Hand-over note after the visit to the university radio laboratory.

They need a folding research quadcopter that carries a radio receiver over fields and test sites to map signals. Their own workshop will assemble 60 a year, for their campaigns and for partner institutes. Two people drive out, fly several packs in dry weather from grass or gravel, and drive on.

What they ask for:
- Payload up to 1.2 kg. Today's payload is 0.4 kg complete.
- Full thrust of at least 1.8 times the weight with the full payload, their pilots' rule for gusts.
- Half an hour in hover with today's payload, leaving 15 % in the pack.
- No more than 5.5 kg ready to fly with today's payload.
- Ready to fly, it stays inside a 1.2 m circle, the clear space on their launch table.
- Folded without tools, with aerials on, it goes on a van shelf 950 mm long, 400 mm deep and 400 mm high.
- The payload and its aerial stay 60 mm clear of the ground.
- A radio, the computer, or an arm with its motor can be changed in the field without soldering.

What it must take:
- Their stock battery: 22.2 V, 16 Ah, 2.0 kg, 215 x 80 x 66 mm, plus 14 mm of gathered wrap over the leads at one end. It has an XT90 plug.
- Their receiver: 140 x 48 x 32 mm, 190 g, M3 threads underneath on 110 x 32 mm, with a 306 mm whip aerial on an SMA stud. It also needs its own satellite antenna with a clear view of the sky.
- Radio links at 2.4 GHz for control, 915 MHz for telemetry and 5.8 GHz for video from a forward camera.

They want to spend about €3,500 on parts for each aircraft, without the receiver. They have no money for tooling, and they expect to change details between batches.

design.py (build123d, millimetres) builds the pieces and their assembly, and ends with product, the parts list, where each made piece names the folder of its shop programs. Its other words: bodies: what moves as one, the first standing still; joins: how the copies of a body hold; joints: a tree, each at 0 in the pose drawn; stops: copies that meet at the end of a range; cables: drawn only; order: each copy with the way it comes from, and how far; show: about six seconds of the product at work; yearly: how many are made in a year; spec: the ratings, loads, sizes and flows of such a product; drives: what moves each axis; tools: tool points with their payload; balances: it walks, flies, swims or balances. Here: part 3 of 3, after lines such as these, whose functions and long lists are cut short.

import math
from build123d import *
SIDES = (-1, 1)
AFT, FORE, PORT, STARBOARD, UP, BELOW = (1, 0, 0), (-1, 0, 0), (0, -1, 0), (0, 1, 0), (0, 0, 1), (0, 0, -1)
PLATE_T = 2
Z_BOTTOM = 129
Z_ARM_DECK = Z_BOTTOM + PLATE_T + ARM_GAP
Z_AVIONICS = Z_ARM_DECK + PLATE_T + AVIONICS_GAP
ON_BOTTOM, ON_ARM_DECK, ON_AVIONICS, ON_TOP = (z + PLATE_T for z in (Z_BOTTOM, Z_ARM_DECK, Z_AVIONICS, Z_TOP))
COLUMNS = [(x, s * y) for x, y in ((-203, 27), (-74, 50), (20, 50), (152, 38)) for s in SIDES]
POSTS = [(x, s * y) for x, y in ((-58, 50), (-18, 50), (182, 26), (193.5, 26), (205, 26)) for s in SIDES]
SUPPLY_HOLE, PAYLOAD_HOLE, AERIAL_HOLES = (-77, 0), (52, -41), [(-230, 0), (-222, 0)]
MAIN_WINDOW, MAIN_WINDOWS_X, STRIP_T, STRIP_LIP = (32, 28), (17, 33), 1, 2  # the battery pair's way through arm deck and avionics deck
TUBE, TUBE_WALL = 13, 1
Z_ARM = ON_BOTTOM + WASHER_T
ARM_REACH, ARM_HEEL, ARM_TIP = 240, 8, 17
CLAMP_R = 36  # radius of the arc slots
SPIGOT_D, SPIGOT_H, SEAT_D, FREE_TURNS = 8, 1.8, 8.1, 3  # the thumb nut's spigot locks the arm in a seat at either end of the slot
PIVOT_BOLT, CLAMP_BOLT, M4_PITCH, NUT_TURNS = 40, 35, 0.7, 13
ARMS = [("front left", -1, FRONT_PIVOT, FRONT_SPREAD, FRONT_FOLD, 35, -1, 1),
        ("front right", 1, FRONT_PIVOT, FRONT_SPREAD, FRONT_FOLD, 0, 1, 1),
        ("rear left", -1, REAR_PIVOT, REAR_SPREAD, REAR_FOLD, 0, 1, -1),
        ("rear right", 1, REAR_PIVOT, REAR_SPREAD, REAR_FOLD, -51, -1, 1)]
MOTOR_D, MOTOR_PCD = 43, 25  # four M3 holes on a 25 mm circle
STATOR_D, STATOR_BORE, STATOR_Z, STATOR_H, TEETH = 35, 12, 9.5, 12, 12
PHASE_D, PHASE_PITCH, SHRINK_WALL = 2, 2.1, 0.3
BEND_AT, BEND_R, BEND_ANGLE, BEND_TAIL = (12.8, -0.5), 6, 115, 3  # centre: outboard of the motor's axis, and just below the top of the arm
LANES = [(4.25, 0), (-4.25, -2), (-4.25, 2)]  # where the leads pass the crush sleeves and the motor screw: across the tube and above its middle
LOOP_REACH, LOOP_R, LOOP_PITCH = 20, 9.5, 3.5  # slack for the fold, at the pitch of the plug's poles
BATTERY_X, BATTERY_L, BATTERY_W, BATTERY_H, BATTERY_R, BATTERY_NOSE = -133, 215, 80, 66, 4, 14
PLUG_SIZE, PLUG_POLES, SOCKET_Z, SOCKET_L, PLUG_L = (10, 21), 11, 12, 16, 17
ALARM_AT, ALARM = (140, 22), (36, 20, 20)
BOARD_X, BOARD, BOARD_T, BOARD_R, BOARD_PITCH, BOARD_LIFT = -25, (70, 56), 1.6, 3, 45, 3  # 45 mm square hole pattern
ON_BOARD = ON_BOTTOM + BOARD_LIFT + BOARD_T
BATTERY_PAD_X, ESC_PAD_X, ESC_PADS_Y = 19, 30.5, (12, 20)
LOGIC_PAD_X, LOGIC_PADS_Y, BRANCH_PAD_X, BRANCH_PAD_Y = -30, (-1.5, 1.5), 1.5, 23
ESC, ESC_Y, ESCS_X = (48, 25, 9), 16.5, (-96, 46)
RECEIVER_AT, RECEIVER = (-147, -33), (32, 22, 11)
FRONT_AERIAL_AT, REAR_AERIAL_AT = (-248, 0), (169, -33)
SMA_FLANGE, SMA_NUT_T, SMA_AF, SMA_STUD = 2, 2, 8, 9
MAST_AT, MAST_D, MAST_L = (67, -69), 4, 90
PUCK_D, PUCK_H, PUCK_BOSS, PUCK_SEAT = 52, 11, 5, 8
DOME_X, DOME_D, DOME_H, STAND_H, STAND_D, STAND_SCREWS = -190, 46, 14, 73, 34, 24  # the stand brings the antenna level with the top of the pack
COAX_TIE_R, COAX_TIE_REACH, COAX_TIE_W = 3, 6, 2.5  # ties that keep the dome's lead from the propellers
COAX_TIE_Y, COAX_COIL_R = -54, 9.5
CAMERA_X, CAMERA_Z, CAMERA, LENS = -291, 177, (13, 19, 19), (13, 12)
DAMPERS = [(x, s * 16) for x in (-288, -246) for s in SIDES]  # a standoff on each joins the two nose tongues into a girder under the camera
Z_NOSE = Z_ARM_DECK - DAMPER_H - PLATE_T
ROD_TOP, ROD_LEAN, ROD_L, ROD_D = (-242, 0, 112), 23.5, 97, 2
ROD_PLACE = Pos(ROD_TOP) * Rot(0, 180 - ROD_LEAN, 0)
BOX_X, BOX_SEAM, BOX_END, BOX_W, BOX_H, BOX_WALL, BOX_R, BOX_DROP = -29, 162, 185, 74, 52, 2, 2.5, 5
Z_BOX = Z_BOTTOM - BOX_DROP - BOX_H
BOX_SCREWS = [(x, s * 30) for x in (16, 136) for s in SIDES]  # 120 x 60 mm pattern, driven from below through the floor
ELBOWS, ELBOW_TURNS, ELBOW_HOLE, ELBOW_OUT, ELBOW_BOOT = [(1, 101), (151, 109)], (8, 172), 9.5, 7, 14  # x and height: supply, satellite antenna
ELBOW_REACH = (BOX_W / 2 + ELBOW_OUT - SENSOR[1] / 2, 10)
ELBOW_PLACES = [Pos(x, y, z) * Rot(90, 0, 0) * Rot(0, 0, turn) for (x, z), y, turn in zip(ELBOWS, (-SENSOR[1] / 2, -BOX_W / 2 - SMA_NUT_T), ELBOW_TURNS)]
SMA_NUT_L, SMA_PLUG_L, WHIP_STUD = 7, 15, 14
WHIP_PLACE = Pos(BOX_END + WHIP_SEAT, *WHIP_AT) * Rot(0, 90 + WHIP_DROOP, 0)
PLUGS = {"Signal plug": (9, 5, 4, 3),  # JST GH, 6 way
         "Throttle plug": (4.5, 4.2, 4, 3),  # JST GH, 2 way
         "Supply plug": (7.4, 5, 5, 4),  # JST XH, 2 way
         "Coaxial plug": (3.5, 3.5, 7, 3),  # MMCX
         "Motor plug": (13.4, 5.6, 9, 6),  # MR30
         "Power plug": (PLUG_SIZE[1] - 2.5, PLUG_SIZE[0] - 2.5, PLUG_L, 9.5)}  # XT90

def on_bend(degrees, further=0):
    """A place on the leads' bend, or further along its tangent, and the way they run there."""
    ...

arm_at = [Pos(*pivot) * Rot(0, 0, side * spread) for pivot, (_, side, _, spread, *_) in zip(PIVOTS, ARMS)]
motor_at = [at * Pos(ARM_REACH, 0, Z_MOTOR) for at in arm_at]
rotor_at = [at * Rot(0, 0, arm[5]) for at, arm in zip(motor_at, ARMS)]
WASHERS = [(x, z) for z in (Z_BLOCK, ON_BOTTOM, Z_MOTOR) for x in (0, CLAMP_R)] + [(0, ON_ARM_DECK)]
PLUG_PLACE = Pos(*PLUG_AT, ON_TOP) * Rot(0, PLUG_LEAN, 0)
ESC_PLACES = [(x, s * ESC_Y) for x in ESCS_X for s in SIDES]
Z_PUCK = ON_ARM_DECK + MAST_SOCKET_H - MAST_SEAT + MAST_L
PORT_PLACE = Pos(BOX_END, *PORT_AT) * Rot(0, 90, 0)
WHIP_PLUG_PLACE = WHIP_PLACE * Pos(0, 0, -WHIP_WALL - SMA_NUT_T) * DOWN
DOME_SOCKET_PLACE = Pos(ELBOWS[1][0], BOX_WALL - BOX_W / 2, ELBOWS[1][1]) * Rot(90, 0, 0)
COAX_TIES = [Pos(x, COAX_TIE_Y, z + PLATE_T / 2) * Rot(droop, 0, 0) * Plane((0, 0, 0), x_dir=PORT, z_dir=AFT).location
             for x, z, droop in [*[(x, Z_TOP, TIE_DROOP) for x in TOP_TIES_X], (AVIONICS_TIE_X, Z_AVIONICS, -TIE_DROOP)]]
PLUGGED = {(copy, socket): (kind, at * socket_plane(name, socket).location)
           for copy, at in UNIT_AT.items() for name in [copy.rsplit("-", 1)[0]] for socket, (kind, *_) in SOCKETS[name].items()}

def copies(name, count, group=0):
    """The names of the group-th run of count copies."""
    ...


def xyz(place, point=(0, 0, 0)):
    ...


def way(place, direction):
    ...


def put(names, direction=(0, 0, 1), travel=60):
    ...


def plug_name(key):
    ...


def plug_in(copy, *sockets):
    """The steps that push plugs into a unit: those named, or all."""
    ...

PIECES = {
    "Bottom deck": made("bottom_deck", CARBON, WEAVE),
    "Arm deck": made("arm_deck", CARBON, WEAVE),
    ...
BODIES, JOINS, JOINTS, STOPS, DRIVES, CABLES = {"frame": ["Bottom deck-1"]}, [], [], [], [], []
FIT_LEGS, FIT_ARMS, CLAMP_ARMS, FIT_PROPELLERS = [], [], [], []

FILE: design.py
# Screws in metal threads without a lock nut take medium threadlocker; clamp bolts and thumb screws have a nylon patch instead
for k, (name, side, _, spread, fold, blade, sense, knob) in enumerate(ARMS):
    def own(piece, count=1):
        return copies(piece, count, k)

    def one(piece):
        return own(piece)[0]

    at, rotor = arm_at[k], rotor_at[k]
    prop = f"{'Anticlockwise' if sense > 0 else 'Clockwise'} propeller-{k // 2 + 1}"
    washers, plates, screws = own("Friction washer", len(WASHERS)), own("Leg plate", 2), own("Leg screw", 13)
    stator, bell = [*map(one, ("Motor base", "Stator core", "Stator winding"))], [*map(one, ("Rotor cap", "Rotor ring", "Motor shaft"))]
    BODIES[f"{name} arm"] = [*map(one, ("Arm", "Pivot bolt", "Clamp bolt", "Pivot nut", "Leg block", "Leg thumb screw", "Lead bush", "Lead sleeve")), *stator,
                             *own("Crush sleeve", 2), *washers, *plates, *own("Leg spacer", 5), *screws, *own("Motor screw", 2)]
    BODIES[f"{name} thumb nut"] = own("Thumb nut")
    BODIES[f"{name} rotor"] = [*bell, prop, one("Propeller plate"), *own("Propeller screw", 2)]
    JOINS += [[c, one("Lead bush"), "glue"] for c in own("Crush sleeve", 2)] + [[one("Lead bush"), one("Arm"), "glue"]]

    # An arm folds once its thumb nut is out of the seat and its propeller lies along it; a front arm follows the rear one
    first = {f"{name} clamp": 360 * FREE_TURNS, f"{name} rotor": -sense * blade}
    if k < 2:
        rear = ARMS[k + 2]
        first |= {f"{rear[0]} clamp": 360 * FREE_TURNS, f"{rear[0]} rotor": -rear[6] * rear[5], f"{rear[0]} fold": rear[4]}
    JOINTS += [{"name": f"{name} fold", "type": "hinge", "on": "frame", "moves": f"{name} arm", "at": xyz(at, (0, 0, Z_ARM + TUBE / 2)), "axis": [0, 0, -side],
                "range": [0, fold], "after": first, "holds_by": [one("Thumb nut"), "Arm deck-1"]},
               {"name": f"{name} clamp", "type": "screw", "on": f"{name} arm", "moves": f"{name} thumb nut", "at": xyz(at, (CLAMP_R, 0, ON_ARM_DECK)), "axis": [0, 0, 1],
                "pitch": M4_PITCH, "range": [0, 360 * NUT_TURNS], "comes_out": True},
               {"name": f"{name} rotor", "type": "hinge", "on": f"{name} arm", "moves": f"{name} rotor", "at": xyz(rotor, (0, 0, STATOR_Z)), "axis": [0, 0, sense]}]
    STOPS += [{"joint": f"{name} fold", "at": end, "between": [one("Clamp bolt"), "Bottom deck-1"]} for end in (0, fold)]
    # 400 rpm a volt is 0.024 N m an ampere: 11 A in hover, 13 A with the rated payload, 16 A for good;
    # 26 A at full throttle, for 7,400 rpm and 27.5 N of thrust, so that four rotors lift twice the weight with the rated payload
    DRIVES += [{"joint": f"{name} rotor", "by": [one("Stator core"), one("Rotor ring")], "rated": 0.38, "peak": 0.62, "speed": 44400, "brake": False}]

    near, far = way(at, (0, knob, 0)), way(at, (0, -knob, 0))
    FIT_LEGS += [{"group": f"{name} leg", "steps": [
        {"put": own("Leg block")}, put([one("Pivot bolt"), one("Clamp bolt")], BELOW), put(washers[:2]),
        put(plates[knob < 0], far, 30), put(own("Leg spacer", 5), near, 30), put(screws[:7], far, 20),
        put(plates[knob > 0], near, 30), put(screws[7:] + own("Leg thumb screw"), near, 20)]},
        put(f"@{name} leg", BELOW), put(washers[2:4])]
    FIT_ARMS += [
        {"group": f"{name} bush", "steps": [{"put": own("Lead bush")}, put(own("Crush sleeve", 2), UP, 15)]},
        {"group": f"{name} boom", "steps": [{"put": own("Arm")}, put(f"@{name} bush", way(at, FORE), 55), put(stator + bell, UP, 20),
                                            put(own("Motor screw", 2), BELOW, 25), {"put": own("Lead sleeve"), "in_place": "threaded"}]},
        put(f"@{name} boom"), put(washers[4:6]), *plug_in(f"Speed controller-{k + 1}")]
    CLAMP_ARMS += [put(washers[6:]), put(one("Pivot nut")), put(one("Thumb nut"))]
    FIT_PROPELLERS += [put(prop, UP, 20), put(one("Propeller plate"), UP, 20), put(own("Propeller screw", 2), UP, 20)]

TAPED = ["Power module-1", "Receiver-1", "Telemetry radio-1", "Onboard computer-1", "Video overlay-1"]
JOINS += [["Mast dowel-1", "Mast socket-1", "glue"], ["Satellite receiver-1", "Mast-1", "glue"], ["Receiver aerial-1", "Aerial fin-1", "glue"], ["Battery socket-1", "Plug holder-1", "glue"]]
# Double-sided tape, which peels off for a repair
JOINS += [[c, "Bottom deck-1", "glue"] for c in ("Board insulator-1", *copies("Speed controller", 4))] + [[c, "Avionics deck-1", "glue"] for c in ("Controller cushion-1", *TAPED)]
JOINS += [["Flight controller-1", "Controller cushion-1", "glue"], ["Voltage alarm-1", "Top deck-1", "glue"], ["Data radio-1", "Arm deck-1", "glue"]]
JOINS += [[c, "Battery tray-1", "glue"] for c in copies("Battery pad", 2)]
# Ratchet ties and hook-and-loop straps, drawn tight round the deck
JOINS += [[f"Cable tie-{k // 2 + 1}", c, "tie"] for k, c in enumerate(copies("Speed controller", 4))]
JOINS += [["Radio strap-1", "Data radio-1", "tie"]] + [[c, "Battery-1", "tie"] for c in copies("Battery strap", 2)]
JOINS += [[c, deck, "tie"] for c, deck in zip(copies("Coax tie", 3), ("Top deck-1", "Top deck-1", "Avionics deck-1"))]
# Plugs, held by their sprung contacts or latches and pulled by hand
JOINS += [["Battery plug-1", "Battery socket-1", "press"], ["Supply elbow-1", "Radio sensor-1", "press"]] + [[plug_name(key), key[0], "press"] for key in PLUGGED]

POST_COUNT, HANGERS = len(COLUMNS + POSTS), len(BOX_SCREWS)
DECK_POSTS, DECK_SCREWS = copies("Deck post", POST_COUNT + HANGERS), copies("Deck screw", POST_COUNT + len(POSTS) + HANGERS)
SPACERS = copies("Middle spacer", len(COLUMNS + DAMPERS))
PLUG_WAY, WHIP_WAY = way(PLUG_PLACE, UP), way(WHIP_PLACE, UP)
# Each deck and each boom is wired on the bench; between them there are only plugs
ORDER = [
    {"put": ["Bottom deck-1"]},
    put(["Lead grommet-1", "Front bottom strip-1", "Rear bottom strip-1"], UP, 10), put(DECK_POSTS[:POST_COUNT]), put(DECK_SCREWS[:POST_COUNT], BELOW),
    put("Board insulator-1"), put(copies("Board screw", 4), BELOW), put(copies("Board spacer", 4)), put("Distribution board-1"), put(copies("Board nut", 4)),
    put(copies("Speed controller", 4)), {"put": copies("Cable tie", 2), "in_place": "tied"},
    *FIT_LEGS, *FIT_ARMS,
    {"group": "mast foot", "steps": [{"put": ["Mast socket-1"]}, put("Mast dowel-1", BELOW, 10)]},
    {"group": "upper deck", "steps": [
        {"put": ["Arm deck-1"]}, put(["Lead grommet-2", "Supply grommet-1", "Edge strip-1", "Front arm deck strip-1", "Rear arm deck strip-1"], UP, 10), put(DECK_POSTS[POST_COUNT:], BELOW), put(DECK_SCREWS[-HANGERS:]),
        put("@mast foot"), put("Mast screw-1", BELOW), put(copies("Damper", 4), BELOW), put(SPACERS[len(COLUMNS):])]},
    put("@upper deck", UP, 100), put(DECK_SCREWS[POST_COUNT:-HANGERS]), put(SPACERS[:len(COLUMNS)]), *CLAMP_ARMS,
    put(["Data radio-1", *copies("Radio socket", 3)]), {"put": ["Radio strap-1"], "in_place": "threaded"}, *plug_in("Data radio-1", "supply"),
    {"group": "nose mount", "steps": [{"put": ["Nose plate-1"]}, put("Aerial fin-1", BELOW, 20), put(copies("Fin screw", 2), UP, 15)]},
    put("@nose mount", BELOW, 40), put(copies("Damper screw", 4, 1), BELOW, 40), put("Receiver aerial-1", way(ROD_PLACE, UP), 20),
    {"group": "avionics", "steps": [
        {"put": ["Avionics deck-1"]}, put(["Lead grommet-3", "Supply grommet-2", "Edge strip-2"], UP, 10), put(copies("Aerial socket", 2), BELOW, 20), put(copies("Aerial nut", 2), UP, 20),
        put("Camera bracket-1"), put(copies("Bracket screw", 2), BELOW, 15),
        put("Controller cushion-1"), put("Flight controller-1"), put(TAPED)]},
    put("@avionics"), put(copies("Standoff", len(COLUMNS))), put(copies("Damper screw", 4)),
    put("Camera-1"), put("Camera screw-1", PORT, 10), put("Camera screw-2", STARBOARD, 10),
    *[step for c in ("Flight controller-1", "Camera-1", *TAPED[1:]) for step in plug_in(c)], *plug_in("Power module-1", "board", "controller"), *plug_in("Data radio-1", "overlay", "aerial"),
    {"group": "antenna stand", "steps": [{"put": ["Dome stand-1"]}, put("Dome antenna-1", UP, 20), put(copies("Dome screw", 2), BELOW, 20)]},
    {"group": "battery deck", "steps": [
        {"put": ["Top deck-1"]}, put("Battery tray-1"), put(copies("Tray screw", 4)), put(copies("Tray nut", 4), BELOW, 15), put(copies("Battery pad", 2)),
        put("Plug holder-1"), put(copies("Holder screw", 2), BELOW, 15), put("Battery socket-1", PLUG_WAY, 25), put("Voltage alarm-1"),
        put("@antenna stand"), put(copies("Stand screw", 2), BELOW, 15)]},
    put("@battery deck"), put(copies("Column screw", len(COLUMNS))), *plug_in("Power module-1", "battery"),
    {"group": "payload end", "steps": [
        {"put": ["Payload cap-1"]}, put(["Whip base-1", "Whip wire-1"], WHIP_WAY, 20), put("Aerial nut-3", [-v for v in WHIP_WAY], 40), put("Whip plug-1", [-v for v in WHIP_WAY], 40),
        put("Data port-1", AFT, 20), put("Port nut-1", FORE, 40)]},
    {"group": "payload", "steps": [
        {"put": ["Payload box-1"]}, {"put": ["Aerial socket-3"], "path": [[0, 20, 0], [30, 0, 0]]}, put("Aerial nut-4", PORT, 20),
        put("Radio sensor-1", AFT, 200), put(copies("Sensor screw", 4), BELOW, 25), *plug_in("Radio sensor-1"),
        put("@payload end", AFT, 20), put("Cap screw-1", BELOW, 15), put("Cap screw-2", STARBOARD, 15)]},
    put("@payload", BELOW, 140), put(copies("Payload screw", HANGERS), BELOW, 70), put(["Supply elbow-1", "Elbow plug-1"], PORT, 28),
    {"put": copies("Coax tie", 3), "in_place": "tied"},
    put("Battery-1", UP, 90), {"put": copies("Battery strap", 2), "in_place": "threaded"},
    put("Mast-1", UP, 20), put("Grub screw-1", FORE, 10), put("Satellite receiver-1", UP, 20), put("Front aerial-1", UP, 20), put("Rear aerial-1", UP, 20),
    *FIT_PROPELLERS, put("Battery plug-1", PLUG_WAY, 15),
]


def lead(d, colour, *route):
    """A cable; each point is a place on the frame and the way the cable runs there, or names its body first."""
    CABLES.append({"d": d, "finish": f"{colour} rubber", "through": [p if isinstance(p[0], str) else ["frame", list(p[0]), list(p[1])] for p in route]})


def loom(d, colours, apart, *route):
    """Several cores side by side."""
    for k, colour in enumerate(colours):
        shift = Vector(apart) * (d * (k - (len(colours) - 1) / 2))
        lead(d, colour, *[([round(v, 2) for v in Vector(at) + shift], direction) for at, direction in route])


def leaving(copy, socket, across=0):
    """Where a lead leaves the back of its plug, and which way."""
    kind, at = PLUGGED[copy, socket]
    return xyz(at, (across, 0, PLUGS[kind][2])), way(at, UP)


def entering(copy, socket, across=0):
    point, direction = leaving(copy, socket, across)
    return point, [-v for v in direction]


def coil(bottom, r, direction, drift):
    """One upright turn of slack that starts at its lowest point and drifts sideways."""
    start, ahead = Vector(bottom), Vector(direction)
    return [([round(v, 2) for v in start + ahead * r * s + Vector(UP) * r * (1 - c) + Vector(drift) * k / 4], tuple(ahead * c + Vector(UP) * s))
            for k, (c, s) in enumerate(((1, 0), (0, 1), (-1, 0), (0, -1), (1, 0)))]


# Rails. Battery 22.2 V (25.2 V full), 29.5 A in hover and 105 A for ten seconds: XT90 plug, which is the isolator, power module, distribution board, 10 AWG.
#   The flight controller reads the module's sensor, and holds the throttle to 26 A a motor however full the pack is.
#   Four 40 A speed controllers hang on the board by 16 AWG pairs; each has a throttle lead from the flight controller, and feeds its motor by an MR30 plug
#   and three 18 AWG PTFE leads, which have a loop of slack for the fold.
#   Flight, 5.3 V 0.7 A from the power module's own 3 A regulator, shared with nothing else: flight controller, and through it receiver, telemetry radio and satellite receiver.
#   Mission, 5 V 1.7 A from the board's 3 A step-down converter, fuse F3: onboard computer, and through it camera and video overlay. Its link to the flight controller has no supply core.
#   Payload, 22.2 V 0.3 A, fuse F1: radio sensor, which feeds the dome antenna through its coaxial lead. Radio, 22.2 V 0.4 A, fuse F2: data radio.
#   As is usual in flight, neither the pack nor the main line has a fuse or cut-out; the pair is kept off the decks by a collar and edge strips, and the board by its insulator.
#   Bands: control 2.4 GHz, telemetry 915 MHz, video and data 5.8 GHz.
#   The motors have no brake or encoder, and only the pilot's disarm command or a finished landing stops them. If the control link is lost, the aircraft flies home
#   and lands, or lands where it is if it has no satellite fix; low voltage gives a warning and then a landing.
FC, MODULE, COMPUTER_1, OVERLAY_1, RADIO_1, SENSOR_1 = (f"{name}-1" for name in ("Flight controller", "Power module", "Onboard computer", "Video overlay", "Data radio", "Radio sensor"))
PLUG_TOP, BATTERY_END, PLUG_IN = SOCKET_Z + SOCKET_L + PLUG_L, BATTERY_X + BATTERY_L + BATTERY_NOSE, [-v for v in PLUG_WAY]
PAIR, TRIPLE, QUAD = ("red", "black"), ("red", "black", "white"), ("red", "black", "white", "yellow")
# The pack's two leads run side by side all the way, so that their fields cancel at the compass; what is left is taken off in proportion to the measured current
for s, colour, route in zip(SIDES, PAIR, ([(87.5, -37, 213), (97, -36, 232), (112, -23, 243)], [(91.5, -33, 214), (99, -32, 228), (111, -16.5, 243)])):
    y = s * PLUG_POLES / 2
    lead(5, colour, *zip(route, ((0.3, -0.2, 1), (0.6, 0.3, 0.75), (1, 0.6, 0))), (xyz(PLUG_PLACE, (0, y, PLUG_TOP)), PLUG_IN))
    lead(5, colour, (xyz(PLUG_PLACE, (0, y, SOCKET_Z)), PLUG_IN), (xyz(PLUG_PLACE, (0, y, 0)), PLUG_IN), entering(MODULE, "battery", y))
    lead(5, colour, leaving(MODULE, "board", -y), ((24, y, 152), (-1, 0, -1.05)), ((BOARD_X + BATTERY_PAD_X, y, ON_BOARD + 2.5), (-1, 0, -0.1)))
lead(3, "white", ((BATTERY_END - 5, 16, 238), AFT), ((108, 20, 222), (0.3, 0.1, -1)), ((ALARM_AT[0] - ALARM[0] / 2, ALARM_AT[1], ON_TOP + 12), AFT))
for k, ((x, y), (name, side, *_)) in enumerate(zip(ESC_PLACES, ARMS)):
    out, body, at, z, top = math.copysign(1, x), f"{name} arm", arm_at[k], Z_ARM + TUBE / 2, ON_BOTTOM + ESC[2]
    for pad_y, colour in zip(ESC_PADS_Y, PAIR):
        lead(3, colour, ((BOARD_X + out * ESC_PAD_X, side * pad_y, ON_BOARD + 1.5), (out, 0, 0)), ((x - out * ESC[0] / 2, side * pad_y, ON_BOTTOM + 5.5), (out, 0, 0)))
    down_at = (SUPPLY_HOLE[0] + 1.5, side * 3.5) if out < 0 else (MAIN_WINDOWS_X[0] + 8, side * 10.5)
    loom(1.2, ("white", "black"), STARBOARD, leaving(FC, name), ((*down_at, ON_AVIONICS + 2), BELOW), ((*down_at, Z_ARM_DECK - 1), BELOW), ((down_at[0] + out, side * 8 if out < 0 else down_at[1], top), BELOW))

    def on_arm(point, direction, place=at):
        return [body, xyz(place, point), way(place, direction)]

    for n, (lane, up) in enumerate(LANES):
        r, abreast = LOOP_R + LOOP_PITCH * (n - 1), Vector(0, PHASE_PITCH * (1, -1, 0)[n], 0)
        turn_x, turn_y = x + out * (ESC[0] / 2 + LOOP_REACH), y + side * LOOP_R
        start = leaving(f"Speed controller-{k + 1}", "motor", -out * side * (r - LOOP_R))
        hook = [(xyz(at, (-ARM_HEEL - 9, 0.75 * lane - side * 4, z + up)), way(at, (0.5, side * 0.85, 0)))] if out > 0 else []
        bend = [on_bend(BEND_ANGLE * j / 3) for j in range(4)] + [on_bend(BEND_ANGLE, BEND_TAIL)]
        lead(PHASE_D, "black", start, ((turn_x, turn_y - side * r, start[0][2]), (out, 0, 0)),
             ((turn_x + out * r, turn_y, z + up / 2), (0, side, 0)), ((turn_x, turn_y + side * r, z + up), (-out, 0, 0)), *hook,
             on_arm((-ARM_HEEL - 2, 0.75 * lane, z + up), AFT), on_arm((0, lane, z + up), AFT), on_arm((CLAMP_R + 8, lane, z + up), AFT),
             on_arm((ARM_REACH - MOTOR_PCD / 2 + 3, lane, z + up), AFT), *[on_arm(tuple(p + abreast), tuple(d), motor_at[k]) for p, d in bend],
             on_arm(tuple(on_bend(BEND_ANGLE, 6.5)[0] + abreast * 0.8), tuple(bend[-1][1]), motor_at[k]))
loom(1, ("red", "red", "white", "yellow", "black", "black"), STARBOARD, leaving(MODULE, "controller"), entering(FC, "power"))
loom(1.5, PAIR, STARBOARD, ((BOARD_X + LOGIC_PAD_X, 0, ON_BOARD + 0.8), (-1, 0, 0.4)), ((-72, 0, ON_BOTTOM + ESC[2] - 1), FORE), ((SUPPLY_HOLE[0] - 2.5, 0, Z_ARM_DECK), UP),
     ((SUPPLY_HOLE[0] - 2.5, 0, ON_AVIONICS + 2), UP), entering(COMPUTER_1, "supply"))
loom(1, QUAD, UP, leaving(FC, "telemetry"), ((-66, -36, ON_AVIONICS + 6), FORE), entering("Telemetry radio-1", "controller"))
loom(1, TRIPLE, (0, 0.9, 0.9), leaving(FC, "receiver"), ((-58, -40, ON_AVIONICS + 12), (-1, 0, 0.2)), ((-110, -36, ON_AVIONICS + 18), FORE), ((-150, -36, ON_AVIONICS + 20), FORE),
     ((-171, -37, ON_AVIONICS + 13), BELOW), ((RECEIVER_AT[0] - RECEIVER[0] / 2, RECEIVER_AT[1] - 3.5, ON_AVIONICS + 4), AFT))
lead(3, "black", leaving(FC, "computer"), entering(COMPUTER_1, "controller"))
lead(3, "black", ((MAST_AT[0] - 16, MAST_AT[1], Z_PUCK + PUCK_BOSS - PUCK_SEAT), BELOW), ((42, -68, 203), (-0.35, 0, -1)), ((16, -63, 178), (-1, 0.3, -0.5)),
     ((-20, -44, ON_AVIONICS + 8), (-1, 0.7, -0.1)), entering(FC, "satellite"))
loom(1.5, PAIR, UP, ((BOARD_X, BRANCH_PAD_Y, ON_BOARD + 1.6), (1, -0.6, 0.5)), ((-2, 11, ON_BOARD + 6), (1, -0.1, 0)), ((11, 10.5, Z_ARM_DECK + 1), (1, 0, 1)), ((20, 14, ON_ARM_DECK + 5), (1, 0.6, 0)),
     ((50, 24, ON_ARM_DECK + 5), AFT), ((120, 24, ON_ARM_DECK + 5), AFT), entering(RADIO_1, "supply"))
lead(3, "black", leaving("Camera-1", "computer"), ((-260, 6, CAMERA_Z), (1, 0.3, -0.1)), ((-236, 10, CAMERA_Z - 4), AFT), entering(COMPUTER_1, "camera"))
lead(3, "black", leaving(COMPUTER_1, "overlay"), ((-30, 34, ON_AVIONICS + 8), AFT), entering(OVERLAY_1, "computer"))
lead(3, "black", leaving(OVERLAY_1, "radio"), ((140, 20, ON_AVIONICS + 9), (1, -0.5, -0.1)), entering(RADIO_1, "overlay"))
lead(1.8, "black", ((REAR_AERIAL_AT[0] - 3, REAR_AERIAL_AT[1], Z_AVIONICS - 5), FORE), ((159, -30, Z_AVIONICS - 5), (-1, 0.7, 0)), ((148, -18, Z_AVIONICS - 5), STARBOARD), entering(RADIO_1, "aerial"))
lead(1.8, "black", ((FRONT_AERIAL_AT[0] + 3, 0, Z_AVIONICS - 5), AFT), ((-232, 2.5, Z_AVIONICS - 6), AFT), ((AERIAL_HOLES[1][0], 1, Z_AVIONICS + 1), UP), ((-212, -4, ON_AVIONICS + 9), (1, -0.8, 0)),
     ((-190, -17.5, ON_AVIONICS + 6), AFT), ((-92, -14.5, ON_AVIONICS + 4.5), AFT), ((-86, -20, ON_AVIONICS + 4.5), PORT), entering("Telemetry radio-1", "aerial"))
lead(1.2, "grey", (xyz(ROD_PLACE, (0, 0, 1)), (-0.2, 0, 1)), ((ROD_TOP[0] - 1, 0, Z_NOSE + PLATE_T), UP), ((AERIAL_HOLES[0][0], -1, Z_ARM_DECK + 1), UP), ((AERIAL_HOLES[1][0], -1, Z_AVIONICS + 1), UP),
     ((-214, -8, ON_AVIONICS + 6), (1, -0.8, 0)), ((-194, -21, ON_AVIONICS + 3), (1, -0.5, 0)), entering("Receiver-1", "aerial"))
ELBOW_ENDS = [(xyz(at, (ELBOW_BOOT, 0, reach)), way(at, FORE)) for at, reach in zip(ELBOW_PLACES, ELBOW_REACH)]
lead(3, "black", ((BOARD_X, -BRANCH_PAD_Y, ON_BOARD + 1.5), (0.6, -1, 0)), ((0, -37, ON_BOTTOM + 8), AFT), ((41, -39, ON_BOTTOM + 9), AFT), ((*PAYLOAD_HOLE, Z_BOTTOM + 1), BELOW),
     ((47, -43.5, 113), (-0.7, 0, -0.7)), ELBOW_ENDS[0])
COILS = [point for at in COAX_TIES[:2] for point in coil(xyz(at, (COAX_TIE_REACH + 0.8, 1.5, 0)), COAX_COIL_R, AFT, way(at, (0, -3, 0)))]
lead(3, "dark grey", ((DOME_X - DOME_D / 2, 0, ON_TOP + STAND_H + 3), FORE), ((-228, 0, 253), BELOW), ((-230, -14, 222), (0.1, -0.5, -1)), ((-205, -42, 199), (1, -0.3, -0.1)), ((-140, -59, 192), (1, -0.1, -0.2)), *COILS,
     ((-60, -62, 188), AFT), ((-16, -61, 177), (1, 0.05, -0.4)), (xyz(COAX_TIES[2], (COAX_TIE_REACH + 1.5, 0, 0)), (1, -0.1, -0.3)), ((34, -68, 152), (1, -0.6, -0.9)), ((46, -76, 134), (0.5, 0.1, -1)),
     ((55, -60, 123), (0.3, 1, 0)), ((67, -38, 126.5), (1, 0.7, 0)), ((84, -34, 126.5), AFT), ((104, -41, 123), (1, -0.3, -0.4)), ELBOW_ENDS[1])

# In the payload box each lead of the cap has a turn of slack, so that the cap draws well clear before anything is unplugged
lead(1.8, "black", (xyz(WHIP_PLUG_PLACE, (0, 0, SMA_PLUG_L)), way(WHIP_PLUG_PLACE, UP)), *coil((150, -6, Z_BOX + 26), 9, FORE, (0, 3, 0)), entering(SENSOR_1, "whip"))
lead(3, "black", (xyz(PORT_PLACE, (0, 0, -8)), FORE), *coil((150, 17, Z_BOX + 13), 12, FORE, (0, -4, 0)), entering(SENSOR_1, "port"))
lead(1.8, "black", (xyz(DOME_SOCKET_PLACE, (0, -3, -SMA_FLANGE - 3)), BELOW), ((150, -23, Z_BOX + 20), (-0.3, 1, -1)), entering(SENSOR_1, "dome"))

ROTORS = [f"{arm[0]} rotor" for arm in ARMS]
SLACK = {f"{arm[0]} clamp": 360 * FREE_TURNS for arm in ARMS} | {f"{arm[0]} rotor": -arm[6] * arm[5] for arm in ARMS}
FOLDS = [{f"{arm[0]} fold": arm[4] for arm in pair} for pair in (ARMS[2:], ARMS[:2])]
product = {
    "name": "Folding research quadcopter with radio payload",
    "yearly": 60,
    "pieces": PIECES,
    "bodies": BODIES,
    "joins": JOINS,
    "joints": JOINTS,
    "stops": STOPS,
    "drives": DRIVES,
    "tools": [{"on": "Payload box-1", "at": [(BOX_X + BOX_END) / 2, 0, Z_BOX + BOX_H / 2], "payload_kg": 1.2}],  # the frame's rating; box and sensor take 0.4 of it
    "balances": True,
    "cables": CABLES,
    "order": ORDER,
    "show": [{"move": SLACK, "seconds": 0.5}, {"move": FOLDS[0], "seconds": 0.6}, {"move": FOLDS[1], "seconds": 0.8},
             {"move": dict.fromkeys(FOLDS[1], 0), "seconds": 0.8}, {"move": dict.fromkeys(FOLDS[0], 0), "seconds": 0.6},
             {"move": dict.fromkeys(SLACK, 0), "seconds": 0.5}, {"move": dict.fromkeys(ROTORS, 2160), "seconds": 3, "steady": True}],
    "spec": {"grams": 4860,
             "volts": 22.2, "watts": 600, "run_hours": 0.5,  # the aim in hover; the estimate is 655 W for 28 minutes
             "loads": [{"on": c, "newtons": 27.5, "way": [0, 0, 1]} for c in copies("Rotor cap", 4)]},
}
